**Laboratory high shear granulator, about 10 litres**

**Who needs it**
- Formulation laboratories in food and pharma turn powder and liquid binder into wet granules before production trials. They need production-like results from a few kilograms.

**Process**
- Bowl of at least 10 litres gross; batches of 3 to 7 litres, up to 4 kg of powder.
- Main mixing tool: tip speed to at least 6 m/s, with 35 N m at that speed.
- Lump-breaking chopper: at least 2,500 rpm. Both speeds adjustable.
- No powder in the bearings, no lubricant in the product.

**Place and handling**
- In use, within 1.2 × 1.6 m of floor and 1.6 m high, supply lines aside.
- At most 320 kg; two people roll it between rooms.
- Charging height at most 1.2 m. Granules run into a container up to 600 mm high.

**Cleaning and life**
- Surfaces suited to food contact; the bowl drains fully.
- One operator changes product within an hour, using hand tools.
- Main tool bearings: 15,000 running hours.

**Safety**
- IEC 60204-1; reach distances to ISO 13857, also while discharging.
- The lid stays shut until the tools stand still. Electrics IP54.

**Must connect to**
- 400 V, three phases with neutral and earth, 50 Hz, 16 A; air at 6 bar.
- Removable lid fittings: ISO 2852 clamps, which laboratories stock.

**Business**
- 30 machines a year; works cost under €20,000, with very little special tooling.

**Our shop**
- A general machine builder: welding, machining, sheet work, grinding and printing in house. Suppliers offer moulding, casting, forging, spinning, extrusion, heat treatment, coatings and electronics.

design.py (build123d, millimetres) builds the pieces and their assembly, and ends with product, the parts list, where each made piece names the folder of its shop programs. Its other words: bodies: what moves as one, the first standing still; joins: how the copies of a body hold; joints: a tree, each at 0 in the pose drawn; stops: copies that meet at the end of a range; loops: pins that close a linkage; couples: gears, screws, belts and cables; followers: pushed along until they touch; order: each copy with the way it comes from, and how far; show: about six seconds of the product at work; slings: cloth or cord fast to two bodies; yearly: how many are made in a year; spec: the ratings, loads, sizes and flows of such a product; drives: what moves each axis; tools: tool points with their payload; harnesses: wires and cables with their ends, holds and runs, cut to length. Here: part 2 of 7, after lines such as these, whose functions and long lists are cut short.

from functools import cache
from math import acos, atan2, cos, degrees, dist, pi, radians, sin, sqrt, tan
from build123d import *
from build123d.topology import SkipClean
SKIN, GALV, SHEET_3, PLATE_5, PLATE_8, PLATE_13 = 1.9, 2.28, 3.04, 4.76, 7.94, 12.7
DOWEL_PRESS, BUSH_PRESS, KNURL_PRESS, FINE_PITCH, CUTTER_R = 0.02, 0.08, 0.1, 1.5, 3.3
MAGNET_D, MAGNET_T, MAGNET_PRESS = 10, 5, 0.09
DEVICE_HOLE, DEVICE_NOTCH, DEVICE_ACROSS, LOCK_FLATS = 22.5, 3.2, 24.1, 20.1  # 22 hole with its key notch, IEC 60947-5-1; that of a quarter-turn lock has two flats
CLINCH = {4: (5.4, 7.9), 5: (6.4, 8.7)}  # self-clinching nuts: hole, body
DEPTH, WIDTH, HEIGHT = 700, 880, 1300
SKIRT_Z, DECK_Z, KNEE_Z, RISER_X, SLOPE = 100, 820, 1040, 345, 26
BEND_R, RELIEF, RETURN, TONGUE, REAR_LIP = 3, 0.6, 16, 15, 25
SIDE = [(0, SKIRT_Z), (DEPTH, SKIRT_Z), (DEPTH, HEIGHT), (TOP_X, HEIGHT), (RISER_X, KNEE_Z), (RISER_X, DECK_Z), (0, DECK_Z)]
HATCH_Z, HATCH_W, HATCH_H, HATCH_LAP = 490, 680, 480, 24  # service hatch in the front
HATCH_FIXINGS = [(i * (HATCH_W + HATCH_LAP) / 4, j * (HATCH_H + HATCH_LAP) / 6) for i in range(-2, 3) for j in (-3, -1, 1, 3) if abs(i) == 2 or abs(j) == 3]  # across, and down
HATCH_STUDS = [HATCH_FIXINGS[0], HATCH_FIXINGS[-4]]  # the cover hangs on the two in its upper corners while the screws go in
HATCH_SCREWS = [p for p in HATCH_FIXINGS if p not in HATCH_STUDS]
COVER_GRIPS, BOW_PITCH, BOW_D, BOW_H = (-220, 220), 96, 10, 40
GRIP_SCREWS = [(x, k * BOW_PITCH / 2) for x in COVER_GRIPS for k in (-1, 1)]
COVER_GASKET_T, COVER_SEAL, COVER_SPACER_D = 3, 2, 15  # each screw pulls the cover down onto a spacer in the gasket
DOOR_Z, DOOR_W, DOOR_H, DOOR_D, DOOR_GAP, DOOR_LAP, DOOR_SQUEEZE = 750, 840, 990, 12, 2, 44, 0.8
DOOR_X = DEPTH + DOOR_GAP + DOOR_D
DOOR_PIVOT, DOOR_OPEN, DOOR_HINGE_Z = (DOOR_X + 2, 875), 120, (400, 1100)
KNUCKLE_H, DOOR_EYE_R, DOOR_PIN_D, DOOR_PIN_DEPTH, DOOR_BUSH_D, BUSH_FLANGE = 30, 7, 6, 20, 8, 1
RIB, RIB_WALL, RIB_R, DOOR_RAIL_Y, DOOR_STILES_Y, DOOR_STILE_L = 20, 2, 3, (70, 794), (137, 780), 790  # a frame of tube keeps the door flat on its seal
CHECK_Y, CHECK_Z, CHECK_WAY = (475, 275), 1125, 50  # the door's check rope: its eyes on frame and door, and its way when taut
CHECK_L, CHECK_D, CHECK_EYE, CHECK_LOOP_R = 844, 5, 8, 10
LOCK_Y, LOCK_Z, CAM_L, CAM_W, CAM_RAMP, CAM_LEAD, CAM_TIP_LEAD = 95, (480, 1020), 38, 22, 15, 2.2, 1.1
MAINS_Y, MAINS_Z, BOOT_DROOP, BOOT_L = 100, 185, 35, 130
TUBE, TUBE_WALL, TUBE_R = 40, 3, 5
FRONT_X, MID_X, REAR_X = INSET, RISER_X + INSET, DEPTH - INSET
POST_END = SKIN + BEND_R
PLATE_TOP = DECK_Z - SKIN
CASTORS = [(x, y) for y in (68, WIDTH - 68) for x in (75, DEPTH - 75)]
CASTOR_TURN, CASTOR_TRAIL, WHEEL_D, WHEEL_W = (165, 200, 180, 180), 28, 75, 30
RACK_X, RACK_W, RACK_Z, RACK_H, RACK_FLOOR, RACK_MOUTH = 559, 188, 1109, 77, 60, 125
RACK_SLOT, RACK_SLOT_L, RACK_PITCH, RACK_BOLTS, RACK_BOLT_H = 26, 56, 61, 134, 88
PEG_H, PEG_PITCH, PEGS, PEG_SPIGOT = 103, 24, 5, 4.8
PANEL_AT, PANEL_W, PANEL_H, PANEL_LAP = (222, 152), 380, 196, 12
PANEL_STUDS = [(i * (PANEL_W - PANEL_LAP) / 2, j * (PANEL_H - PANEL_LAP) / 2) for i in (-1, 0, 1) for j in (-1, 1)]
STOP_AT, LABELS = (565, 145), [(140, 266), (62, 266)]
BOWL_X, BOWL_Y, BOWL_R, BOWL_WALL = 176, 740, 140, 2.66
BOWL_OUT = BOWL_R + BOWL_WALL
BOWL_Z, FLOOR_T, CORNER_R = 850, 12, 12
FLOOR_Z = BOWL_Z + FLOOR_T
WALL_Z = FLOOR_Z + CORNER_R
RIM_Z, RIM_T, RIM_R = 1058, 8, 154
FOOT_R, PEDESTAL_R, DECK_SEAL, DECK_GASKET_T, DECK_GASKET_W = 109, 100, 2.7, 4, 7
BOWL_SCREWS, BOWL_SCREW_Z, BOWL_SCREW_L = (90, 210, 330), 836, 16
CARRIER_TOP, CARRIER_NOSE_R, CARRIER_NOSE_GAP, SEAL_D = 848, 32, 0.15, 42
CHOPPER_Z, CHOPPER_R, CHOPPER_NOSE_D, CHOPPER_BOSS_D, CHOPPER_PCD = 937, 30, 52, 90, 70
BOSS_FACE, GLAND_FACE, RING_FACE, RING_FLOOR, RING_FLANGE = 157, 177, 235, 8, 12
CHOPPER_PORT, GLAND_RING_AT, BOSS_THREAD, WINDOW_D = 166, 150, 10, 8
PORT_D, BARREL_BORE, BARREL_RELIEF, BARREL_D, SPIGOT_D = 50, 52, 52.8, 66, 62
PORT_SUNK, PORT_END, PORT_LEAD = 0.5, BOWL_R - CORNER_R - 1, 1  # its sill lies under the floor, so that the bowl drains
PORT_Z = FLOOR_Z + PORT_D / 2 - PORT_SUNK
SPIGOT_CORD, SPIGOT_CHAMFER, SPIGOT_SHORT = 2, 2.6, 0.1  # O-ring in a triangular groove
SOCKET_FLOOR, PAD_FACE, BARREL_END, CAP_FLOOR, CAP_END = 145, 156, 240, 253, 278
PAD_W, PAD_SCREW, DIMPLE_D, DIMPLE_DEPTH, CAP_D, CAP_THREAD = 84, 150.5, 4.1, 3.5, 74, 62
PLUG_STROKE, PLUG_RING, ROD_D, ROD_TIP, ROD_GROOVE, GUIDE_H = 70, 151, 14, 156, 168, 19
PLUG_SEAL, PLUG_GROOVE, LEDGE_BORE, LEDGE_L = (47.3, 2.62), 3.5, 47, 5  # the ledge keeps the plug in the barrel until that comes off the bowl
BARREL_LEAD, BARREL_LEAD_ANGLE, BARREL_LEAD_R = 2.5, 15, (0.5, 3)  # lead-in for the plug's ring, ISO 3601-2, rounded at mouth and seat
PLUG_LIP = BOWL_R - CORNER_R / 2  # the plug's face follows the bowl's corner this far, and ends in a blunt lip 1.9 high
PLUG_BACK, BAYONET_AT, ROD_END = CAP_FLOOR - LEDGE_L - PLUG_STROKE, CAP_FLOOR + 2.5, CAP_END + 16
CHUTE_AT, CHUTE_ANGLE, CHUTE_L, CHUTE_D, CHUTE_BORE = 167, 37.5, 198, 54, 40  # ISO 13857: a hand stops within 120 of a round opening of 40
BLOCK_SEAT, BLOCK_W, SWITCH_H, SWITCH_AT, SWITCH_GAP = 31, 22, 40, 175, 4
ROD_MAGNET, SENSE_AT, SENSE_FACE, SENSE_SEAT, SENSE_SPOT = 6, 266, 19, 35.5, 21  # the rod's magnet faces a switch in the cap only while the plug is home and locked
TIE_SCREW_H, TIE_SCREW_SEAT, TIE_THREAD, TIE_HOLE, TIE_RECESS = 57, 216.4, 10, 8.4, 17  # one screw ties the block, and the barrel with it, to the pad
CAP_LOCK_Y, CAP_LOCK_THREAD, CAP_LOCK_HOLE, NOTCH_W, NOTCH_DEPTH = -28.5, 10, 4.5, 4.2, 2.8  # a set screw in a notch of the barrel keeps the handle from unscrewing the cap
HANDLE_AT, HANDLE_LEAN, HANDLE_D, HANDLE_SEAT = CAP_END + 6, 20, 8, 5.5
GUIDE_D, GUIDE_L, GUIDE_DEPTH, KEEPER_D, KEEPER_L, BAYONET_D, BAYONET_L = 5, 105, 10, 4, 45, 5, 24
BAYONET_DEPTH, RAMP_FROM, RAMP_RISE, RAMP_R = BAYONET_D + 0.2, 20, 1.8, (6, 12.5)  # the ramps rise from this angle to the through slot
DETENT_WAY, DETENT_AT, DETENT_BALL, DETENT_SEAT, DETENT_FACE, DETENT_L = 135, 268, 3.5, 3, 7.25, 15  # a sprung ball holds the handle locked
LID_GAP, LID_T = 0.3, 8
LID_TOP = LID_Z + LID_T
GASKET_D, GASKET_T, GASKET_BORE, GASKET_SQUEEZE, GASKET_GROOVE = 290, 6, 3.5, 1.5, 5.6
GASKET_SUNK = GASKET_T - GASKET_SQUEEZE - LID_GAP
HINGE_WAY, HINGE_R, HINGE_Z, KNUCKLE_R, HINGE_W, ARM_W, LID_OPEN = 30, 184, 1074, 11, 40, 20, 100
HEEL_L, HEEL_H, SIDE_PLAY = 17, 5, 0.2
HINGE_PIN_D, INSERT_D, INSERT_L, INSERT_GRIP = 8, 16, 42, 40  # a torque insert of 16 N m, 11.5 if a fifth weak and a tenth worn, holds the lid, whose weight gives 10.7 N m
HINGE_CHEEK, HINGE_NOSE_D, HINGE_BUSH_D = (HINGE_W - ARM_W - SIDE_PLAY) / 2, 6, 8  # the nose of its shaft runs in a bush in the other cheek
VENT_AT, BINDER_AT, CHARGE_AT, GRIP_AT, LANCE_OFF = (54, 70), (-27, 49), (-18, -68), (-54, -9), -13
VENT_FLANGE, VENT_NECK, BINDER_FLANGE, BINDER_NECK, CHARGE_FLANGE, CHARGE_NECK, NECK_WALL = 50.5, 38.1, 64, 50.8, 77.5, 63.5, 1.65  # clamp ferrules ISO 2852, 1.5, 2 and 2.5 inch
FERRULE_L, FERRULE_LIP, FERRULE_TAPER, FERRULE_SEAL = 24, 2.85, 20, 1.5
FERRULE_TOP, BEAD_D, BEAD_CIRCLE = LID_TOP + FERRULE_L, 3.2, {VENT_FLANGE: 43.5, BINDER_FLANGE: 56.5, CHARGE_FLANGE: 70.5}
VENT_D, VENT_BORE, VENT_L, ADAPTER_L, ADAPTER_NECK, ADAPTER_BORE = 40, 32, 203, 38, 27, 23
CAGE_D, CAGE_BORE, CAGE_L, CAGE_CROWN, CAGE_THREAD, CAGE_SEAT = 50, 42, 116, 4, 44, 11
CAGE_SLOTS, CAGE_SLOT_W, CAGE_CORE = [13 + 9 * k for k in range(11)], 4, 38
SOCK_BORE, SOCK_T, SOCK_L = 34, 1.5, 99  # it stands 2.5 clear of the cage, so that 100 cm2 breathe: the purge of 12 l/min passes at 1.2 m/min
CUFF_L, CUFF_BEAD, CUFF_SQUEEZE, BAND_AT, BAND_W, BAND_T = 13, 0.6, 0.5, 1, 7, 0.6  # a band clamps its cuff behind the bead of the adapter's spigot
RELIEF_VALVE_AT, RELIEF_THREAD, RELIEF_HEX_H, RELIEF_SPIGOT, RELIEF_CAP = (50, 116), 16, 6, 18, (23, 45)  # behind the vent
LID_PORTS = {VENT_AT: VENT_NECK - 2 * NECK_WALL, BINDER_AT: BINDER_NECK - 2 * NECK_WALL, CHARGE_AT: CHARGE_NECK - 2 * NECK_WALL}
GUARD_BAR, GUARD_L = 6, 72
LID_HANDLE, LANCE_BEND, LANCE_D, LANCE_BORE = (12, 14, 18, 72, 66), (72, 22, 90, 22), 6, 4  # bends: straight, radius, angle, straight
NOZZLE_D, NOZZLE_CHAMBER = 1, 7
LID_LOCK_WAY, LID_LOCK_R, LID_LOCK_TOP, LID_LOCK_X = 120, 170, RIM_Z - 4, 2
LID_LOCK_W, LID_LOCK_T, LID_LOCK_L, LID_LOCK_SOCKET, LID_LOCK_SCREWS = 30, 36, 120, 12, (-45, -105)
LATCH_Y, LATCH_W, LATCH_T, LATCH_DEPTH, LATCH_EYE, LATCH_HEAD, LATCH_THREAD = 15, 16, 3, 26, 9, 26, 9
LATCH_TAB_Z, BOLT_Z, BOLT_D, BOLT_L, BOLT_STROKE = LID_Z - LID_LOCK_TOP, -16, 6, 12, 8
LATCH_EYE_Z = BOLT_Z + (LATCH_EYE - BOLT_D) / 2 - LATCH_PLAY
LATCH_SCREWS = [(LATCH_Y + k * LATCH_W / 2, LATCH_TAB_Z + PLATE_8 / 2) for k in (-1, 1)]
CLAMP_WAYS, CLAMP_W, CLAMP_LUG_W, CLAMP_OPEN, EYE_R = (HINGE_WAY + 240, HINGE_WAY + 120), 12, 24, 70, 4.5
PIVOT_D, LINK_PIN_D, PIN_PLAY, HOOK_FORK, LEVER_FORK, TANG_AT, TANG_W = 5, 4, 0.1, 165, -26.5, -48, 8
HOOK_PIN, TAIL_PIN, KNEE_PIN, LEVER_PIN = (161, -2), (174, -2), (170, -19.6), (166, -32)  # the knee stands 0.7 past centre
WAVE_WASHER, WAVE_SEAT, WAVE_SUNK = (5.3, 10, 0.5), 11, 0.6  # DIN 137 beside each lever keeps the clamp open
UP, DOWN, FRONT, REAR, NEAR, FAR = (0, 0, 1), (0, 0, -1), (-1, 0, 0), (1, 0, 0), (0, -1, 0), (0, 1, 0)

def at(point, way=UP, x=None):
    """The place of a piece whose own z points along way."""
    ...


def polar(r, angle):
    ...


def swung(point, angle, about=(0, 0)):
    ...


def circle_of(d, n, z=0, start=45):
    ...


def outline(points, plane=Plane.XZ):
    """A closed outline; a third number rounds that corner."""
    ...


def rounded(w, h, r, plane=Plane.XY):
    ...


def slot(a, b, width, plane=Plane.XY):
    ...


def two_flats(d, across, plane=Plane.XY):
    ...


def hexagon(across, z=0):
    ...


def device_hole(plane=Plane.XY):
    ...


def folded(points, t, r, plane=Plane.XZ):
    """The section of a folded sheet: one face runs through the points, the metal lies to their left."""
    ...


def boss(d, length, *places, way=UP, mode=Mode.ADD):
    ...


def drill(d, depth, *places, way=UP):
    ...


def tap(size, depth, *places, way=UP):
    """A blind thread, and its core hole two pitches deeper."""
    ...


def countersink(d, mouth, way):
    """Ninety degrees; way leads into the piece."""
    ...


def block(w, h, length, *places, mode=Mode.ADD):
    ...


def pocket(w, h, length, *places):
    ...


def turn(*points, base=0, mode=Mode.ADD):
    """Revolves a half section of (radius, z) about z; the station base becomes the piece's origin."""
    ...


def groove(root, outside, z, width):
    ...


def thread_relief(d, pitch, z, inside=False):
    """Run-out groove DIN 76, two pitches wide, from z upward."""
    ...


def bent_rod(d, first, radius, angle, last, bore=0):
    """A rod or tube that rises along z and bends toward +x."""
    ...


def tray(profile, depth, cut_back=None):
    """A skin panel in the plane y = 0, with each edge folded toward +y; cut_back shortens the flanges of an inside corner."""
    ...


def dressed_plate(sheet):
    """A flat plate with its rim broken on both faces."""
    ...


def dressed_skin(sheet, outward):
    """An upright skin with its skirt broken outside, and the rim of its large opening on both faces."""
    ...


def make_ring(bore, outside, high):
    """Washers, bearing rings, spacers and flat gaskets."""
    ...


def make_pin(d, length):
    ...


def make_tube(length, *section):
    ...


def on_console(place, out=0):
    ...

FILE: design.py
def folded_deck():
    """Front and deck in one sheet."""
    with BuildPart() as part:
        extrude(folded([(RISER_X + SKIN, DECK_Z), (0, DECK_Z), (0, SKIRT_Z)], SKIN, BEND_R, Plane.XZ.offset(-RETURN)), 2 * RETURN - WIDTH)
        block(TONGUE + SKIN, WIDTH, SKIN, (RISER_X + (SKIN - TONGUE) / 2, WIDTH / 2, PLATE_TOP))
        drill(2 * PEDESTAL_R + 2, SKIN, (BOWL_X, BOWL_Y, PLATE_TOP))
        extrude(rounded(HATCH_W, HATCH_H, 20, Plane(at((0, WIDTH / 2, HATCH_Z), REAR))), SKIN, mode=Mode.SUBTRACT)
        for d, places in ((CLINCH[5][0], HATCH_SCREWS), (5, HATCH_STUDS)):
            drill(d, SKIN, *[(0, WIDTH / 2 + y, HATCH_Z - z) for y, z in places], way=REAR)
    return part.part


def make_deck_skin():
    return dressed_skin(folded_deck(), FRONT)


def make_console_skin():
    """Riser, slope and top in one sheet."""
    with BuildPart() as part:
        extrude(folded([(DEPTH, HEIGHT - REAR_LIP), *SIDE[2:6]], SKIN, BEND_R, Plane.XZ.offset(-RETURN)), 2 * RETURN - WIDTH)
        with BuildSketch(Plane(on_console(PANEL_AT))):
            RectangleRounded(PANEL_W - 2 * PANEL_LAP, PANEL_H - 2 * PANEL_LAP, 3)
            with Locations(*PANEL_STUDS):
                Circle(2.25)
        extrude(amount=-SKIN, mode=Mode.SUBTRACT)
        extrude(device_hole(Plane(on_console(STOP_AT))), -SKIN, mode=Mode.SUBTRACT)
    return part.part


def cut_rear_skin():
    with BuildPart() as part:
        block(SKIN, WIDTH - 2 * RETURN, HEIGHT - REAR_LIP - SKIRT_Z, (SKIN / 2, 0, 0))
        extrude(rounded(DOOR_W - 2 * DOOR_LAP, DOOR_H - 2 * DOOR_LAP, 12, Plane(at((0, 0, DOOR_Z - SKIRT_Z), REAR))), SKIN, mode=Mode.SUBTRACT)
        drill(25.5, SKIN, (0, MAINS_Y - WIDTH / 2, MAINS_Z - SKIRT_Z), way=REAR)
    return part.part


def make_rear_skin():
    return dressed_skin(cut_rear_skin(), REAR)


def make_floor_pan():
    """Shuts the cabinet against splashes from the floor"""
    with BuildPart() as part:
        block(DEPTH - 2 * SKIN, WIDTH - 2 * RETURN, SKIN)
        drill(13, SKIN, *[(x - DEPTH / 2, y - WIDTH / 2, 0) for x, y in CASTORS])
    return part.part


def cut_service_cover():
    with BuildPart() as part:
        extrude(rounded(HATCH_W + 2 * HATCH_LAP, HATCH_H + 2 * HATCH_LAP, 12), SKIN)
        drill(5.5, SKIN, *[(*p, 0) for p in HATCH_FIXINGS + GRIP_SCREWS])
    return part.part


def make_service_cover():
    """Gives access to belt and motor"""
    return dressed_plate(cut_service_cover())


def make_cover_grip():
    """Bow handle; its feet stand on y."""
    w, h = BOW_PITCH / 2, BOW_H - BOW_D / 2
    with BuildPart() as part:
        with BuildLine(Plane.YZ):
            FilletPolyline((-w, 0), (-w, h), (w, h), (w, 0), radius=1.5 * BOW_D)
        with BuildSketch(), Locations((0, -w)):
            Circle(BOW_D / 2)
        sweep()
        drill(5, 12, (0, -w, 0), (0, w, 0))
    return part.part


def make_cover_gasket():
    with BuildPart() as part:
        extrude(rounded(HATCH_W + 2 * HATCH_LAP, HATCH_H + 2 * HATCH_LAP, 12), COVER_GASKET_T)
        extrude(rounded(HATCH_W, HATCH_H, 20), COVER_GASKET_T, mode=Mode.SUBTRACT)
        drill(COVER_SPACER_D, COVER_GASKET_T, *[(*p, 0) for p in HATCH_FIXINGS])
    return part.part


# ---------------------------------------------------------------- rear door
def make_door():
    w, h = DOOR_W / 2, DOOR_H / 2
    with BuildPart() as part:
        tray([(-w, -h), (w, -h), (w, h), (-w, h)], DOOR_D)
        for z in LOCK_Z:
            extrude(two_flats(DEVICE_HOLE, LOCK_FLATS, Plane(at((LOCK_Y - WIDTH / 2, 0, z - DOOR_Z), FAR))), SKIN, mode=Mode.SUBTRACT)
    return part.part


def make_door_rail():
    return make_tube(DOOR_RAIL_Y[1] - DOOR_RAIL_Y[0], RIB, RIB_WALL, RIB_R)


def make_door_stile():
    return make_tube(DOOR_STILE_L, RIB, RIB_WALL, RIB_R)


def make_door_seal():
    """Edge seal that straddles the door's flange."""
    lip, high = 2, 9
    with BuildPart() as part:
        with BuildSketch(Plane.XY.offset(-DOOR_SQUEEZE)):
            RectangleRounded(DOOR_W + 2 * lip, DOOR_H + 2 * lip, lip)
            Rectangle(DOOR_W - 2 * (SKIN + lip), DOOR_H - 2 * (SKIN + lip), mode=Mode.SUBTRACT)
        extrude(amount=high + DOOR_SQUEEZE)
        with BuildSketch(Plane.XY.offset(DOOR_GAP)):
            Rectangle(DOOR_W, DOOR_H)
            Rectangle(DOOR_W - 2 * SKIN, DOOR_H - 2 * SKIN, mode=Mode.SUBTRACT)
        extrude(amount=high, mode=Mode.SUBTRACT)
    return part.part


def make_door_knuckle():
    """Fixed half of a lift-off hinge"""
    foot, r = DEPTH - DOOR_PIVOT[0], DOOR_EYE_R
    with BuildPart() as part:
        extrude(outline([(foot, -r), (r, -r, 6), (r, r, 6), (-4, r, 6), (foot, 2)], Plane.XY), -KNUCKLE_H)
        drill(DOOR_PIN_D - DOWEL_PRESS, DOOR_PIN_DEPTH + 1, way=DOWN)
    return part.part


def make_door_leaf():
    """Moving half of the hinge"""
    with BuildPart() as part:
        with BuildSketch() as section:
            Circle(DOOR_EYE_R)
            Rectangle(4, 45, align=(Align.CENTER, Align.MAX))
            fillet(section.vertices().filter_by_position(Axis.Y, -DOOR_EYE_R, -1), 5)
        extrude(amount=KNUCKLE_H)
        drill(DOOR_BUSH_D, KNUCKLE_H)
    return part.part


def make_door_bush():
    with BuildPart() as part:
        boss(12, BUSH_FLANGE)
        boss(DOOR_BUSH_D + BUSH_PRESS, 25)
        drill(DOOR_PIN_D + 0.2, 25)
    return part.part


CHECK_HANG = CHECK_LOOP_R + (CHECK_EYE - CHECK_D) / 2 - 0.15  # from the middle of an eye to that of the rope's loop in it


def check_eye(base, reach):
    """The origin is in the eye; the edge that is welded lies at x = reach."""
    half = [(reach, base / 2), (reach - 4, base / 2), (-CHECK_EYE - 1, CHECK_EYE + 1, 6)]
    with BuildPart() as part:
        extrude(outline(half + [(p[0], -p[1], *p[2:]) for p in half[::-1]], Plane.XY), SHEET_3 / 2, both=True)
        drill(CHECK_EYE, SHEET_3, (0, 0, -SHEET_3 / 2))
    return part.part


def make_check_hanger():
    """Hangs under the top rail, edgewise to the rope's pull"""
    return check_eye(40, HEIGHT - POST_END - TUBE - CHECK_Z)


def make_check_lug():
    """Its long foot spreads the rope's pull over the door"""
    return check_eye(120, DOOR_X - SKIN - REAR_X - CHECK_HANG)


def make_check_rope():
    """As it hangs behind the shut door; the origin is in the hanger's eye"""
    span, tops = CHECK_Y[1] - CHECK_Y[0], (-CHECK_HANG - CHECK_LOOP_R, -CHECK_LOOP_R)
    low = (sum(tops) - CHECK_L + pi * abs(span) / 2) / 2
    with BuildPart() as part:
        with BuildLine(Plane.YZ):
            Line((0, tops[0]), (0, low))
            ThreePointArc((0, low), (span / 2, low - abs(span) / 2), (span, low))
            Line((span, low), (span, tops[1]))
        with BuildSketch(Plane.XY.offset(tops[0])):
            Circle(CHECK_D / 2)
        sweep()
        boss(2 * CHECK_D, 4 * CHECK_D, (0, 0, tops[0] + CHECK_D), (0, span, tops[1] + CHECK_D), way=DOWN)  # the knots
        with Locations(at((0, 0, -CHECK_HANG), (*polar(1, CHECK_WAY), 0), UP), at((0, span, 0), FAR)):
            Torus(CHECK_LOOP_R, CHECK_D / 2)
    return part.part


LOCK_GRIP = DOOR_X - DEPTH + SKIN


def make_lock_body():
    with BuildPart() as part:
        turn((7, -14), (11, -14), (11, 0), (14, 0), (13, 4), (7, 4))
        pocket(22, 2, 14, *[(0, k * (LOCK_FLATS / 2 + 0.95), -14) for k in (-1, 1)])
    return part.part


def make_lock_spindle():
    with BuildPart() as part:
        boss(13.9, LOCK_GRIP, way=DOWN)
        block(8, 8, LOCK_GRIP + 7, (0, 0, -LOCK_GRIP - 3))
        drill(5, 12, (0, 0, -LOCK_GRIP - 3))
    return part.part


def make_lock_cam():
    """Its tip is square, so that the thin edge of a ramp gets behind the skin first; the ramp then draws the door in against its seal."""
    ramp = outline([(CAM_W / 2, SHEET_3 - CAM_LEAD), (CAM_W / 2, SHEET_3), (CAM_W / 2 - CAM_LEAD / tan(radians(CAM_RAMP)), SHEET_3)], Plane.YZ)
    with BuildPart() as part:
        extrude(outline([(CAM_W / 2, -CAM_W / 2, 10), (CAM_W / 2, CAM_W / 2, 10), (-CAM_L, CAM_W / 2, 1), (-CAM_L, -CAM_W / 2, 1)], Plane.XY), SHEET_3)
        pocket(8.2, 8.2, SHEET_3)
        for angle in (0, 180):
            extrude(ramp.rotate(Axis.Z, angle), CAM_L + CAM_W, both=True, mode=Mode.SUBTRACT)
        extrude(outline([(-CAM_L, SHEET_3 - CAM_TIP_LEAD), (-CAM_L, SHEET_3), (CAM_TIP_LEAD / tan(radians(CAM_RAMP)) - CAM_L, SHEET_3)]), CAM_W, both=True, mode=Mode.SUBTRACT)
    return part.part


# ---------------------------------------------------------------- castors: z = 0 is the floor
def make_castor_stem():
    with BuildPart() as part:
        boss(46, 6, (0, 0, SKIRT_Z - 6))
        boss(12, 30, (0, 0, SKIRT_Z))
        boss(16, 8, (0, 0, SKIRT_Z - 14))
    return part.part


def make_castor_fork(brake=False):
    axle, crown = WHEEL_D / 2, SKIRT_Z - 18
    with BuildPart() as part:
        extrude(outline([(-18, crown + 3), (CASTOR_TRAIL - 10, axle - 10, 6), (CASTOR_TRAIL + 12, axle - 10, 8), (CASTOR_TRAIL + 4, crown + 3)]), WHEEL_W / 2 + 4, both=True)
        pocket(120, WHEEL_W + 2, crown)
        turn((0, crown), (27, crown), (27, SKIRT_Z - 6.1, 4), (0, SKIRT_Z - 6.1))
        drill(16.1, 9, (0, 0, SKIRT_Z - 14.1))
        boss(10, WHEEL_W + 14, (CASTOR_TRAIL, -WHEEL_W / 2 - 7, axle), way=FAR)
        if brake:
            extrude(folded([(CASTOR_TRAIL, crown), (62, crown), (88, crown - 14)], 3, 4), 13, both=True)
    return part.part


def make_castor_wheel():
    r, w = WHEEL_D / 2, WHEEL_W / 2
    half = [(5.05, w + 0.8), (11, w + 0.8), (13, w - 6), (r - 10, w - 6), (r - 8, w), (r, w, 4)]
    with BuildPart() as part:
        turn(*half, *[(p[0], -p[1], *p[2:]) for p in half[::-1]])
    return part.part


# ---------------------------------------------------------------- side rack: the origin is the middle of its lower rear edge
RACK_SECTION = [(-RACK_MOUTH, RACK_H), (-RACK_FLOOR, 0), (0, 0), (0, RACK_H)]


def make_rack():
    lean = Vector(0, RACK_MOUTH - RACK_FLOOR, -RACK_H).normalized()
    front = Plane(origin=(0, -RACK_MOUTH, RACK_H), x_dir=REAR, z_dir=Vector(REAR).cross(lean))
    with BuildPart() as part:
        extrude(folded(RACK_SECTION, SKIN, BEND_R, Plane.YZ), RACK_W / 2 - SKIN, both=True)
        for k in (-1, 0, 1):
            extrude(slot((k * RACK_PITCH, -RACK_SLOT), (k * RACK_PITCH, RACK_SLOT_L - RACK_SLOT / 2), RACK_SLOT, front), 2 * SKIN, both=True, mode=Mode.SUBTRACT)
        for x in (-RACK_BOLTS / 2, RACK_BOLTS / 2):
            extrude(slot((x, RACK_H - 12), (x, RACK_BOLT_H), 22, Plane.XZ), SKIN)
            drill(9, SKIN, (x, 0, RACK_BOLT_H), way=NEAR)
    return part.part


def make_rack_end():
    a, b, c, d = RACK_SECTION
    with BuildPart() as part:
        extrude(outline([a, (*b, BEND_R + SKIN), (*c, BEND_R + SKIN), d], Plane.YZ), SKIN / 2, both=True)
    return part.part


PEG_PLACES = [(k - (PEGS - 1) / 2) * PEG_PITCH for k in range(PEGS)]


def make_peg_plate():
    with BuildPart() as part:
        extrude(Pos(0, -18) * rounded(110, 60, 2), SHEET_3)
        drill(5, SHEET_3, *[(x, 0, 0) for x in PEG_PLACES])
    return part.part


def make_peg():
    """Its spigot is welded from behind the plate."""
    with BuildPart() as part:
        turn((0, -3), (PEG_SPIGOT / 2, -3), (PEG_SPIGOT / 2, 0), (4.5, 0), (4.5, 1.5), (3, 3), (3, 6.5), (4.5, 8.5), (4.5, 13, 3.5), (0, 13))
    return part.part


# ---------------------------------------------------------------- bowl
PORT_AXIS = Plane(origin=(0, 0, PORT_Z), x_dir=UP, z_dir=FRONT)
CHOPPER_AXIS = Plane(origin=(0, 0, CHOPPER_Z), x_dir=UP, z_dir=FAR)


def turned_floor(stock=0):
    """stock: inside, and on the seat within the foot."""
    top = WALL_Z - BOWL_Z
    with BuildPart() as part:
        seat = [(PEDESTAL_R - 0.6, -stock), (PEDESTAL_R - 0.6, 0)] * bool(stock)
        turn((CARRIER_NOSE_R, 1.5), (CARRIER_NOSE_R + 0.8 + stock / 2, -stock), *seat, (BOWL_OUT, 0, 6), (BOWL_OUT, top), (CARRIER_NOSE_R, top))
        turn((0, FLOOR_T + stock), (BOWL_R - stock, FLOOR_T + stock, CORNER_R - stock), (BOWL_R - stock, top + 1), (0, top + 1), mode=Mode.SUBTRACT)
    return part.part


def make_bowl_floor():
    with BuildPart() as part:
        add(turned_floor())
        drill(PORT_D, 30, (-PORT_END, 0, PORT_Z - BOWL_Z), way=FRONT)
    return part.part


def make_bowl_wall():
    with BuildPart() as part:
        boss(2 * BOWL_OUT, RIM_Z - RIM_T - WALL_Z)
        drill(2 * BOWL_R, RIM_Z - WALL_Z)
        drill(PORT_D, RIM_R, (0, 0, PORT_Z - WALL_Z), way=FRONT)
        drill(CHOPPER_NOSE_D, RIM_R, (0, 0, CHOPPER_Z - WALL_Z), way=FAR)
    return part.part


def make_bowl_rim(stock=0):
    with BuildPart() as part:
        turn((BOWL_R - stock, 0), (RIM_R, 0, 3), (RIM_R, RIM_T + stock, 1), (BOWL_R - stock, RIM_T + stock, 1))
    return part.part


def make_bowl_foot():
    """The base ring, which slips over the pedestal."""
    z = DECK_Z + DECK_SEAL
    with BuildPart() as part:
        turn((PEDESTAL_R, 2), (PEDESTAL_R + 1, 0), (FOOT_R, 0), (FOOT_R, BOWL_Z - z), (PEDESTAL_R, BOWL_Z - z))
        for angle in BOWL_SCREWS:
            drill(8, FOOT_R, (0, 0, BOWL_SCREW_Z - z), way=(*polar(1, angle), 0))  # M8
    return part.part


def bowl_saddle():
    """Hollows a piece that stands on a radial axis to the outside of the bowl."""
    drill(2 * BOWL_OUT, 200, (-100, 0, 0), way=REAR)


def make_discharge_pad():
    with BuildPart() as part:
        extrude(outline([(-36, -PAD_W / 2, 24), (74, -PAD_W / 2, 24), (74, PAD_W / 2, 24), (-36, PAD_W / 2, 24)], Plane.XY.offset(PAD_FACE)), -24)
        bowl_saddle()
        drill(PORT_D, PAD_FACE)
        drill(SPIGOT_D, PAD_FACE, (0, 0, SOCKET_FLOOR))
        countersink(PORT_D + 2 * PORT_LEAD, (0, 0, SOCKET_FLOOR), way=DOWN)
        drill(6, PAD_W, (0, -PAD_W / 2, PAD_SCREW), way=FAR)  # M6
        tap(8, TIE_THREAD, (TIE_SCREW_H, 0, PAD_FACE), way=DOWN)
    return part.part


def turned_boss():
    bore, r, back = CHOPPER_NOSE_D / 2, CHOPPER_BOSS_D / 2, BOSS_FACE - 22
    with BuildPart() as part:
        turn((bore, back), (r, back), (r, BOSS_FACE - 1), (r - 1, BOSS_FACE), (bore + 1, BOSS_FACE), (bore, BOSS_FACE - 2))
    return part.part


def make_chopper_boss():
    with BuildPart() as part:
        add(turned_boss())
        bowl_saddle()
        tap(6, BOSS_THREAD, *circle_of(CHOPPER_PCD, 4, BOSS_FACE), way=DOWN)
    return part.part


FORK_FLOOR = [(-30, -KNUCKLE_R - 1), (-HEEL_H, -KNUCKLE_R - 1), (-HEEL_H, -52)]


def make_hinge_bracket():
    """The origin is on the hinge's axis; x points away from the bowl. The fork's back stops the arm's heel."""
    wall, under, low = BOWL_R - HINGE_R, RIM_Z - RIM_T - 3 - HINGE_Z, FORK_FLOOR[-1][1]
    with BuildPart() as part:
        extrude(outline([(wall, low), (-12, low, 6), polar(KNUCKLE_R, -25), (0, 0), (-KNUCKLE_R, 0), (-KNUCKLE_R, -10, 7), (-26, under, 7), (wall, under)]), HINGE_W / 2, both=True)
        boss(2 * KNUCKLE_R, HINGE_W, (0, -HINGE_W / 2, 0), way=FAR)
        extrude(outline([*FORK_FLOOR, (20, low), (20, 20), (FORK_FLOOR[0][0], 20)]), (ARM_W + SIDE_PLAY) / 2, both=True, mode=Mode.SUBTRACT)
        drill(2 * BOWL_OUT, -low, (-HINGE_R, 0, low))
        drill(INSERT_D, HINGE_W, way=FAR)
        drill(HINGE_BUSH_D, HINGE_W, way=NEAR)
    return part.part


def make_torque_insert():
    """The knurled case; its shaft leaves it at z = 0"""
    with BuildPart() as part:
        add(make_pin(INSERT_D + BUSH_PRESS, INSERT_L))
        drill(HINGE_PIN_D + BUSH_PRESS + 0.06, INSERT_GRIP + 0.1)
    return part.part


def make_insert_shaft():
    """Knurled where it lies in the arm"""
    with BuildPart() as part:
        boss(HINGE_PIN_D + BUSH_PRESS, INSERT_GRIP + ARM_W, (0, 0, INSERT_GRIP), way=DOWN)
        boss(HINGE_NOSE_D, HINGE_W - HINGE_CHEEK, way=DOWN)
        chamfer(part.edges().sort_by(Axis.Z)[0], 0.5)
    return part.part


def make_switch_tab():
    """Stands on the discharge pad and holds the safety switch that senses the barrel"""
    foot = SOCKET_FLOOR - SWITCH_AT
    with BuildPart() as part:
        extrude(outline([(foot, -10), (11, -10, 6), (11, 10, 6), (foot, 10)], Plane.XY), PLATE_5)
        drill(12, PLATE_5)  # M12 x 1
    return part.part


def make_sensor(tail=6):
    """It ends in the boot of its lead, or in a connector M8."""
    with BuildPart() as part:
        turn((0, 0), (6, 0), (6, -36), (4, -36), (tail / 2, -42), (0, -42))
    return part.part


# ---------------------------------------------------------------- guard lock
def make_lock_bracket():
    """A fin on the bowl's wall."""
    wall, out, (high, low) = BOWL_OUT - LID_LOCK_R, LID_LOCK_X + 12, LID_LOCK_SCREWS
    with BuildPart() as part:
        extrude(outline([(wall, low - 25), (out, low - 10, 8), (out, high + 10, 8), (wall, high + 25)]), PLATE_8)
        drill(5, PLATE_8, *[(LID_LOCK_X, 0, z) for z in LID_LOCK_SCREWS], way=NEAR)  # M5
    return part.part


def make_lid_lock():
    """A spring shoots the bolt and a solenoid draws it; the slot is wide enough for the tongue's swing."""
    with BuildPart() as part:
        extrude(Pos(LID_LOCK_X, LID_LOCK_T / 2) * rounded(LID_LOCK_W, LID_LOCK_T, 3), -LID_LOCK_L)
        boss(12, LID_LOCK_SOCKET, (LID_LOCK_X, LID_LOCK_T / 2, -LID_LOCK_L), way=DOWN)  # connector M12
        pocket(LATCH_T + 1, LATCH_HEAD, LATCH_DEPTH + 2, (0, LID_LOCK_T / 2, -LATCH_DEPTH - 2))
        drill(BOLT_D + 0.1, BOLT_L + BOLT_STROKE, (-BOLT_L / 2, LATCH_Y, BOLT_Z), way=REAR)
        drill(5.5, LID_LOCK_T, *[(LID_LOCK_X, 0, z) for z in LID_LOCK_SCREWS], way=FAR)
    return part.part


def make_lock_tongue():
    half = [(LATCH_W / 2, -LATCH_DEPTH, 4), (LATCH_W / 2, LATCH_TAB_Z), (LATCH_HEAD / 2, LATCH_TAB_Z), (LATCH_HEAD / 2, LATCH_TAB_Z + PLATE_8)]
    with BuildPart() as part:
        extrude(outline([(LATCH_Y + side * p[0], *p[1:]) for side in (1, -1) for p in half[::side]], Plane.YZ), LATCH_T / 2, both=True)
        drill(LATCH_EYE, LATCH_T, (-LATCH_T / 2, LATCH_Y, LATCH_EYE_Z), way=REAR)
        drill(4.3, LATCH_T, *[(-LATCH_T / 2, *p) for p in LATCH_SCREWS], way=REAR)
    return part.part


def make_tongue_tab():
    """Welded to the lid's edge; the tongue is screwed to its end."""
    with BuildPart() as part:
        block(30, LATCH_HEAD, PLATE_8, (-LATCH_T / 2 - 15, LATCH_Y, LATCH_TAB_Z))
        drill(2 * RIM_R, LID_T, (-LID_LOCK_R, -PLATE_8 / 2, LATCH_TAB_Z))
        tap(4, LATCH_THREAD, *[(-LATCH_T / 2, *p) for p in LATCH_SCREWS], way=FRONT)
    return part.part


# ---------------------------------------------------------------- toggle clamps: the origin is the middle of the bowl's mouth
LUG_WEB, LUG_FOOT = swung(KNEE_PIN, CLAMP_OPEN, LEVER_PIN)[0] - EYE_R, LEVER_PIN[0] - EYE_R


def cross_holes(d, *pins):
    drill(d, CLAMP_LUG_W, *[(r, -CLAMP_LUG_W / 2, z) for r, z in pins], way=FAR)


def make_clamp_lug():
    """Its foot stops the lever past centre, its web stops it when open."""
    fork = CLAMP_W + SIDE_PLAY
    with BuildPart() as part:
        extrude(outline([(BOWL_R, -46), (LUG_FOOT, -46), (173, -36, 5), (167, 4, 5), (RIM_R + 1.5, 4, 4), (RIM_R + 1.5, -RIM_T - 3, CUTTER_R), (BOWL_R, -RIM_T - 3)]), CLAMP_LUG_W / 2, both=True)
        extrude(Pos(LUG_WEB, 0, -11) * rounded(fork, 60, CUTTER_R, Plane.YZ), 30, mode=Mode.SUBTRACT)
        pocket(20, fork, 20, (LUG_FOOT + 10, 0, -50))
        drill(2 * BOWL_OUT, 60, (0, 0, -50))
        cross_holes(PIVOT_D - DOWEL_PRESS, HOOK_PIN, LEVER_PIN)
    return part.part


def make_clamp_hook():
    nose, throat, back = LID_TOP - RIM_Z, HOOK_PIN[0] - 5, HOOK_PIN[1] + 5
    with BuildPart() as part:
        extrude(outline([(throat, HOOK_PIN[1]), TAIL_PIN, (TAIL_PIN[0], back), (168, back, CUTTER_R), (163, nose + 8, 6), (146, nose + 6, 3), (146, nose), (throat, nose, CUTTER_R)]), CLAMP_W / 2, both=True)
        extrude(slot(HOOK_PIN, TAIL_PIN, 10, Plane.XZ), CLAMP_W / 2, both=True)
        pocket(20, SHEET_3 + SIDE_PLAY, 40, (HOOK_FORK + 10, 0, -20))
        cross_holes(PIVOT_D + PIN_PLAY, HOOK_PIN)
        cross_holes(LINK_PIN_D - DOWEL_PRESS, TAIL_PIN)
    return part.part


def make_clamp_link():
    with BuildPart() as part:
        extrude(slot(KNEE_PIN, TAIL_PIN, 8.5, Plane.XZ), SHEET_3 / 2, both=True)
        cross_holes(LINK_PIN_D + PIN_PLAY, KNEE_PIN, TAIL_PIN)
    return part.part


def make_clamp_lever():
    r, z = LEVER_PIN
    half = [(EYE_R, z), (EYE_R, TANG_AT + 3.5), (2.5, TANG_AT + 1.5, CUTTER_R), (2.5, TANG_AT - 32, 1)]
    with BuildPart() as part:
        extrude(slot(LEVER_PIN, KNEE_PIN, 2 * EYE_R, Plane.XZ), CLAMP_W / 2, both=True)
        extrude(outline([(r + side * p[0], *p[1:]) for side in (-1, 1) for p in half[::-side]]), CLAMP_W / 2, both=True)
        pocket(2 * EYE_R, CLAMP_W, 32, *[(r, k * (CLAMP_W + TANG_W) / 2, TANG_AT - 32) for k in (-1, 1)])
        pocket(30, SHEET_3 + SIDE_PLAY, 20, (r, 0, LEVER_FORK))
        drill(WAVE_SEAT, WAVE_SUNK, (r, -CLAMP_W / 2, z), way=FAR)
        cross_holes(PIVOT_D + PIN_PLAY, LEVER_PIN)
        cross_holes(LINK_PIN_D - DOWEL_PRESS, KNEE_PIN)
    return part.part


def make_clamp_grip():
    with BuildPart() as part:
        extrude(rounded(9, 13, 3), -35)
        fillet(part.edges().group_by(Axis.Z)[0], 2.5)
        pocket(4.92, 7.92, 32, (0, 0, -32))
    return part.part

# ---------------------------------------------------------------- lid, vent and binder port
def make_lid():
    with BuildPart() as part:
        turn((0, 0), (RIM_R, 0, 1), (RIM_R, LID_T, 4), (0, LID_T))
        groove(GASKET_D - GASKET_GROOVE, GASKET_D + GASKET_GROOVE, 0, GASKET_SUNK)
        for place, d in LID_PORTS.items():
            drill(d, LID_T, (*place, 0))
        drill(RELIEF_THREAD, LID_T, (*RELIEF_VALVE_AT, 0))  # M16 x 1.5
    return part.part


def make_lid_gasket():
    """A hollow cord, drawn free: the flanks of its groove grip it, and it is pulled out for washing"""
    with BuildPart() as part:
        Torus(GASKET_D / 2, GASKET_T / 2)
        Torus(GASKET_D / 2, GASKET_BORE / 2, mode=Mode.SUBTRACT)
    return part.part


def make_relief_valve():
    """Passes the whole purge if the vent's sock is left to blind; its disc is drawn shut"""
    with BuildPart() as part:
        boss(RELIEF_THREAD, LID_T, way=DOWN)
        extrude(hexagon(22), RELIEF_HEX_H)
        turn((0, RELIEF_HEX_H), (RELIEF_SPIGOT / 2, RELIEF_HEX_H), (RELIEF_SPIGOT / 2, 16, 1), (0, 16))
        drill(12, LID_T + 4, (0, 0, -LID_T), (0, 0, RELIEF_HEX_H))
    return part.part


def make_relief_filter():
    """A porous cap, pushed onto the relief valve, holds back the dust of what that blows off"""
    d, high = RELIEF_CAP
    with BuildPart() as part:
        turn((0, 0), (d / 2, 0), (d / 2, high, 3), (0, high))
        drill(RELIEF_SPIGOT - BUSH_PRESS, high - (d - RELIEF_SPIGOT) / 2)
    return part.part


def make_guard_bar():
    """A row of them under the charge port, and a grid under the binder port, keep fingers from the tools"""
    with BuildPart() as part:
        block(GUARD_BAR, GUARD_BAR, GUARD_L)
    return part.part


def make_hinge_arm():
    """The heel's underside stands upright when the lid is open."""
    seat = LID_TOP - HINGE_Z
    root, toe, tip = (swung(p, LID_OPEN) for p in ((-HEEL_H, 0), (-HEEL_H, -HEEL_L), (2, -HEEL_L)))
    with BuildPart() as part:
        extrude(outline([(-56, seat), (0, seat), root, toe, (*tip, 2), polar(KNUCKLE_R, 66), (0, KNUCKLE_R), (-22, KNUCKLE_R, 8), (-56, seat + 5)]), ARM_W / 2, both=True)
        boss(2 * KNUCKLE_R, ARM_W, (0, -ARM_W / 2, 0), way=FAR)
        fillet([part.edges().filter_by(Axis.Y).sort_by_distance(p)[0] for p in ((seat, 0, seat), (KNUCKLE_R, 0, -HEEL_H))], CUTTER_R)
        drill(HINGE_PIN_D, ARM_W, (0, -ARM_W / 2, 0), way=FAR)
    return part.part


def make_lid_handle():
    with BuildPart() as part:
        bent_rod(*LID_HANDLE)
        chamfer(part.faces().filter_by(GeomType.PLANE).edges(), 1)
    return part.part


def clamp_flange(flange, neck, z=0, way=1):
    """The outside of a clamp flange whose face lies at z and whose neck runs along way."""
    return [(flange / 2, z), (flange / 2, z + way * FERRULE_LIP), (neck / 2, z + way * (FERRULE_LIP + (flange - neck) / 2 * tan(radians(FERRULE_TAPER))))]


def bead(flange, *faces, mode=Mode.SUBTRACT):
    """The gasket's bead, or its groove, ISO 2852."""
    with Locations(*[(0, 0, z) for z in faces]):
        Torus(BEAD_CIRCLE[flange] / 2, BEAD_D / 2, mode=mode)


@cache
def make_clamp_gasket(flange, neck):
    """Drawn free: the clamp squeezes it by a sixth."""
    with BuildPart() as part:
        add(Pos(0, 0, -0.1 * FERRULE_SEAL) * make_ring(neck - 3, flange, 1.2 * FERRULE_SEAL))
        bead(flange, 0.4, FERRULE_SEAL - 0.4, mode=Mode.ADD)
    return part.part


def make_ferrule(flange, neck):
    with BuildPart() as part:
        turn(*clamp_flange(flange, neck, FERRULE_L, -1), (neck / 2, 0), (neck / 2 - NECK_WALL, 0), (neck / 2 - NECK_WALL, FERRULE_L))
        bead(flange, FERRULE_L)
    return part.part


def make_vent_ferrule():
    return make_ferrule(VENT_FLANGE, VENT_NECK)


def make_binder_ferrule():
    return make_ferrule(BINDER_FLANGE, BINDER_NECK)


def make_charge_ferrule():
    return make_ferrule(CHARGE_FLANGE, CHARGE_NECK)


@cache
def make_clamp_jaw(flange, side):
    """One half of a hinged sanitary clamp; that on the side +y carries the swing bolt's ring nut. z = 0 is the middle of the gasket."""
    r, neck = flange / 2, flange - 8
    with BuildPart() as part:
        turn((neck / 2, -8), (r + 5, -8, 4), (r + 5, 8, 4), (neck / 2, 8), *clamp_flange(flange, neck, FERRULE_SEAL / 2)[:0:-1], *clamp_flange(flange, neck, -FERRULE_SEAL / 2, -1)[1:])
        boss(11, 12, (-r - 6, 0, -6))
        extrude(Pos(r + 10.5, 0, -6) * rounded(18, 16, 3), 12)
        split(bisect_by=Plane.ZX, keep=Keep.TOP if side > 0 else Keep.BOTTOM)
        if side > 0:
            boss(11, 14, (r + 13, 8, 0), way=FAR)
            with Locations(at((r + 13, 31, 0), REAR)):
                Torus(9, 3)
    return part.part


def make_vent_tube():
    with BuildPart() as part:
        turn((VENT_BORE / 2, 0), *clamp_flange(VENT_FLANGE, VENT_D), *clamp_flange(VENT_FLANGE, VENT_D, VENT_L, -1)[::-1], (VENT_BORE / 2, VENT_L))
        bead(VENT_FLANGE, 0, VENT_L)
    return part.part


def make_cage_adapter():
    r, seat, spigot = CAGE_THREAD / 2, ADAPTER_L + CAGE_SEAT, SOCK_BORE / 2
    top = seat + CUFF_L
    with BuildPart() as part:
        turn((0, 0), *clamp_flange(VENT_FLANGE, ADAPTER_NECK), (ADAPTER_NECK / 2, ADAPTER_L), (r, ADAPTER_L), (r, seat - 0.5), (r - 0.5, seat), (0, seat))  # M44 x 1.5
        turn((0, seat), (spigot, seat), (spigot, top - 4), (spigot + CUFF_BEAD, top - 4), (spigot + CUFF_BEAD, top - 2.5), (spigot - 0.5, top), (0, top))
        drill(ADAPTER_BORE, top)
        bead(VENT_FLANGE, 0)
    return part.part


def make_filter_cage():
    with BuildPart() as part:
        turn((0, 0), (CAGE_D / 2, 0, 1), (CAGE_D / 2, CAGE_L, 3), (0, CAGE_L))
        drill(CAGE_BORE, CAGE_L - CAGE_CROWN)
        drill(CAGE_THREAD, CAGE_SEAT)
        thread_relief(CAGE_THREAD, FINE_PITCH, CAGE_SEAT - 2 * FINE_PITCH, inside=True)
        drill(CAGE_D, CAGE_SLOT_W, *[(0, 0, z) for z in CAGE_SLOTS])
        with BuildSketch(*[Plane.XY.offset(z) for z in CAGE_SLOTS]):  # four ribs bridge each slot
            Circle(CAGE_D / 2)
            Circle(CAGE_BORE / 2, mode=Mode.SUBTRACT)
            Rectangle(CAGE_CORE, CAGE_CORE, mode=Mode.INTERSECT)
        with SkipClean():
            extrude(amount=CAGE_SLOT_W, clean=False)
    return part.part


def make_filter_sock():
    """Stands free within the cage"""
    with BuildPart() as part:
        boss(SOCK_BORE + 2 * SOCK_T, SOCK_L)
        drill(SOCK_BORE, SOCK_L - SOCK_T)
    return part.part


def make_sock_clamp():
    """Drawn shut, without its hooks"""
    bore = SOCK_BORE + 2 * (SOCK_T - CUFF_SQUEEZE)
    return make_ring(bore, bore + 2 * BAND_T, BAND_W)


def make_binder_cap():
    with BuildPart() as part:
        rim = clamp_flange(BINDER_FLANGE, BINDER_NECK)
        turn((0, 0), *rim, (0, rim[-1][1]))
        drill(LANCE_D + 0.1, 8, (LANCE_OFF, 0, 0))
        bead(BINDER_FLANGE, 0)
    return part.part


def make_binder_lance():
    with BuildPart() as part:
        bent_rod(LANCE_D, *LANCE_BEND, bore=LANCE_BORE)
    return part.part


def make_binder_nozzle():
    jet, bore, socket = NOZZLE_D / 2, LANCE_BORE / 2, LANCE_D / 2 + 0.05
    with BuildPart() as part:
        turn((jet, -12), (2.5, -12), (5, -7), (5, 6), (socket, 6), (socket, 0), (bore, 0), (bore, -NOZZLE_CHAMBER), (jet, -NOZZLE_CHAMBER - (bore - jet) / tan(radians(59))))
    return part.part


def make_charge_cap():
    with BuildPart() as part:
        rim = clamp_flange(CHARGE_FLANGE, CHARGE_NECK)
        turn((0, 0), *rim, (0, rim[-1][1]))
        bead(CHARGE_FLANGE, 0)
    return part.part


# ---------------------------------------------------------------- discharge: z runs out from the bowl's axis, x is up
CHUTE = Plane(origin=(0, 0, CHUTE_AT), x_dir=FAR, z_dir=(-cos(radians(CHUTE_ANGLE)), 0, sin(radians(CHUTE_ANGLE))))
HANDLE = Plane(origin=(0, 0, HANDLE_AT), x_dir=FAR, z_dir=(-cos(radians(HANDLE_LEAN)), 0, sin(radians(HANDLE_LEAN))))
DETENT = Plane(origin=(0, 0, DETENT_AT), x_dir=UP, z_dir=(*polar(1, DETENT_WAY), 0))


def make_discharge_barrel():
    """Its shoulder stands on the pad. The plug goes in at the nose; behind the seat the bore widens, so that its ring passes the chute untouched."""
    bore, wide, spigot, r, thread, nose = BARREL_BORE / 2, BARREL_RELIEF / 2, SPIGOT_D / 2 - 0.05, BARREL_D / 2, CAP_THREAD / 2, SOCKET_FLOOR + SPIGOT_SHORT
    mouth = bore + BARREL_LEAD * tan(radians(BARREL_LEAD_ANGLE))
    with BuildPart() as part:
        turn((bore, nose + BARREL_LEAD, BARREL_LEAD_R[1]), (mouth, nose, BARREL_LEAD_R[0]),
             (spigot - SPIGOT_CHAMFER, nose), (spigot, nose + SPIGOT_CHAMFER), (spigot, PAD_FACE), (r, PAD_FACE), (r, BARREL_END),
             (thread, BARREL_END), (thread, CAP_FLOOR - 1), (thread - 1, CAP_FLOOR),  # M62 x 1.5
             (LEDGE_BORE / 2, CAP_FLOOR), (LEDGE_BORE / 2, CAP_FLOOR - LEDGE_L), (wide, CAP_FLOOR - LEDGE_L), (wide, PLUG_RING + 5), (bore, PLUG_RING + 2.5))
        thread_relief(CAP_THREAD, FINE_PITCH, BARREL_END)
        drill(CHUTE_BORE, CHUTE_L, CHUTE.origin, way=CHUTE.z_dir)
        pocket(10, BARREL_D, BARREL_END - PAD_FACE, (BLOCK_SEAT + 5, 0, PAD_FACE))
        pocket(NOTCH_W, 12, NOTCH_DEPTH, (0, CAP_LOCK_Y, CAP_FLOOR - NOTCH_DEPTH))
        for k in (-1, 1):
            drill(DIMPLE_D, DIMPLE_DEPTH, (0, k * SPIGOT_D / 2, PAD_SCREW), way=(0, -k, 0))
    return part.part


BARREL_WAY = CHUTE.to_local_coords(Vector(0, 0, CHUTE_AT + 1))


def turned_chute():
    with BuildPart() as part:
        turn((CHUTE_BORE / 2, 10), (CHUTE_D / 2, 10), (CHUTE_D / 2, CHUTE_L, 1.5), (CHUTE_BORE / 2, CHUTE_L))
    return part.part


def make_chute():
    """Coped to the barrel; z runs down the chute."""
    with BuildPart() as part:
        add(turned_chute())
        drill(BARREL_D, 200, BARREL_WAY * -60, way=BARREL_WAY)
    return part.part


def make_switch_block():
    """Braces the barrel against the pad, and carries the magnet for the barrel's safety switch."""
    with BuildPart() as part:
        extrude(outline([(BLOCK_SEAT, PAD_FACE), (79, PAD_FACE, 5), (79, SOCKET_FLOOR), (102, SOCKET_FLOOR, 4), (110, 211, 24), (BLOCK_SEAT, 233)]), BLOCK_W / 2, both=True)
        drill(MAGNET_D, MAGNET_T, (SWITCH_H, BLOCK_W / 2, SWITCH_AT), way=NEAR)
        drill(TIE_HOLE, BARREL_END, (TIE_SCREW_H, 0, 0))
        drill(TIE_RECESS, BARREL_END, (TIE_SCREW_H, 0, TIE_SCREW_SEAT))
    return part.part


def turned_cap():
    with BuildPart() as part:
        turn((0, BARREL_END + 0.5), (CAP_D / 2, BARREL_END + 0.5, 1), (CAP_D / 2, CAP_END, 5), (0, CAP_END))
        drill(CAP_THREAD, CAP_FLOOR)
        thread_relief(CAP_THREAD, FINE_PITCH, CAP_FLOOR - 2 * FINE_PITCH, inside=True)
        drill(ROD_D + 0.15, CAP_END)
    return part.part


def bayonet_ramp():
    """What the cutter takes out over one ramp, from the angle 0 on."""
    (inner, outer), floor = RAMP_R, CAP_FLOOR + BAYONET_DEPTH
    with BuildPart() as part:
        with BuildLine():
            Helix(RAMP_RISE * 360 / (90 - RAMP_FROM), RAMP_RISE, outer, (0, 0, floor))
        sweep(outline([(inner, floor), (outer, floor), (outer, floor - 2 * RAMP_RISE), (inner, floor - 2 * RAMP_RISE)]), is_frenet=True)
    return part.part


def make_end_cap():
    """A quarter turn takes the rod's cross pin from the through slot, down the ramps that draw the plug home, to its seat.
    Cap and barrel are a matched pair: its holes stand upright when it is screwed home."""
    reach = BAYONET_L / 2 + 1
    with BuildPart() as part:
        add(turned_cap())
        drill(GUIDE_D + 0.2, CAP_END, (GUIDE_H, 0, 0))
        drill(4, CAP_LOCK_THREAD, (0, CAP_LOCK_Y, CAP_FLOOR))  # M4
        drill(CAP_LOCK_HOLE, CAP_END, (0, CAP_LOCK_Y, CAP_FLOOR + CAP_LOCK_THREAD))
        extrude(slot((0, -BAYONET_L / 2), (0, BAYONET_L / 2), BAYONET_D + 1.5, Plane.XY.offset(CAP_FLOOR + BAYONET_DEPTH)), CAP_END, mode=Mode.SUBTRACT)
        with BuildSketch(Plane.XY.offset(CAP_FLOOR)):
            with Locations((reach / 2, reach / 2), (-reach / 2, -reach / 2)):
                Rectangle(reach, reach)
            Circle(reach, mode=Mode.INTERSECT)
            for angle in (0, 90):
                SlotCenterToCenter(BAYONET_L, BAYONET_D + 0.2, rotation=angle)
        extrude(amount=BAYONET_DEPTH, mode=Mode.SUBTRACT)
        for angle in (0, 180):
            add(bayonet_ramp().rotate(Axis.Z, RAMP_FROM + angle), mode=Mode.SUBTRACT)
        drill(6, CAP_D, (0, 0, DETENT_AT), way=DETENT.z_dir)  # M6
        drill(6.5, CAP_D, DETENT.offset(DETENT_FACE + DETENT_L).origin, way=DETENT.z_dir)
        drill(12, CAP_D, (0, SENSE_FACE, SENSE_AT), way=FAR)  # M12 x 1
        drill(11, CAP_D, (0, SENSE_FACE - 2, SENSE_AT), way=FAR)
        drill(SENSE_SPOT, CAP_D, (0, SENSE_SEAT, SENSE_AT), way=FAR)
    return part.part


def make_detent():
    """Ball plunger M6; z = 0 is the face from which its ball stands out"""
    with BuildPart() as part:
        boss(6, DETENT_L)
        drill(DETENT_BALL + 0.1, DETENT_BALL)
        extrude(hexagon(3, DETENT_L), -3, mode=Mode.SUBTRACT)
    return part.part


def make_ball(d):
    with BuildPart() as part:
        Sphere(d / 2)
    return part.part


def turned_plug():
    """Its shoulder stays clear of the pad, so that no granule keeps it from going home."""
    nose, r = PORT_D / 2 - 0.2, BARREL_BORE / 2 - 0.15
    with BuildPart() as part:
        turn((0, PLUG_LIP), (nose, PLUG_LIP), (nose, SOCKET_FLOOR), (r, SOCKET_FLOOR + PORT_LEAD), (r, PLUG_BACK, 1), (0, PLUG_BACK))
        groove(PLUG_SEAL[0], BARREL_BORE, PLUG_RING - PLUG_GROOVE / 2, PLUG_GROOVE)
        drill(ROD_D + 0.1, PLUG_BACK, (0, 0, ROD_TIP))
    return part.part


def make_discharge_plug():
    """Its face continues the bowl's wall and corner"""
    floor = FLOOR_Z - PORT_Z
    with BuildPart() as part:
        add(turned_plug())
        revolve(outline([(floor, 0), (floor, BOWL_R, CORNER_R), (PORT_D, BOWL_R), (PORT_D, 0)], Plane.XY), Axis.X, mode=Mode.SUBTRACT)
        drill(GUIDE_D - KNURL_PRESS, GUIDE_DEPTH, (GUIDE_H, 0, PLUG_BACK), way=DOWN)
        drill(KEEPER_D - DOWEL_PRESS, BARREL_BORE, (-ROD_D / 2, -BARREL_BORE / 2, ROD_GROOVE), way=FAR)
    return part.part


def make_guide_pin():
    """Keeps the plug from turning; the end that stands in the plug is knurled"""
    return make_pin(GUIDE_D, GUIDE_L)


def turned_rod():
    r = ROD_D / 2
    with BuildPart() as part:
        turn((0, ROD_TIP), (r, ROD_TIP, 1), (r, ROD_END, 1), (0, ROD_END))
        groove(ROD_D - 4.2, ROD_D, ROD_GROOVE - 2.075, 4.15)
    return part.part
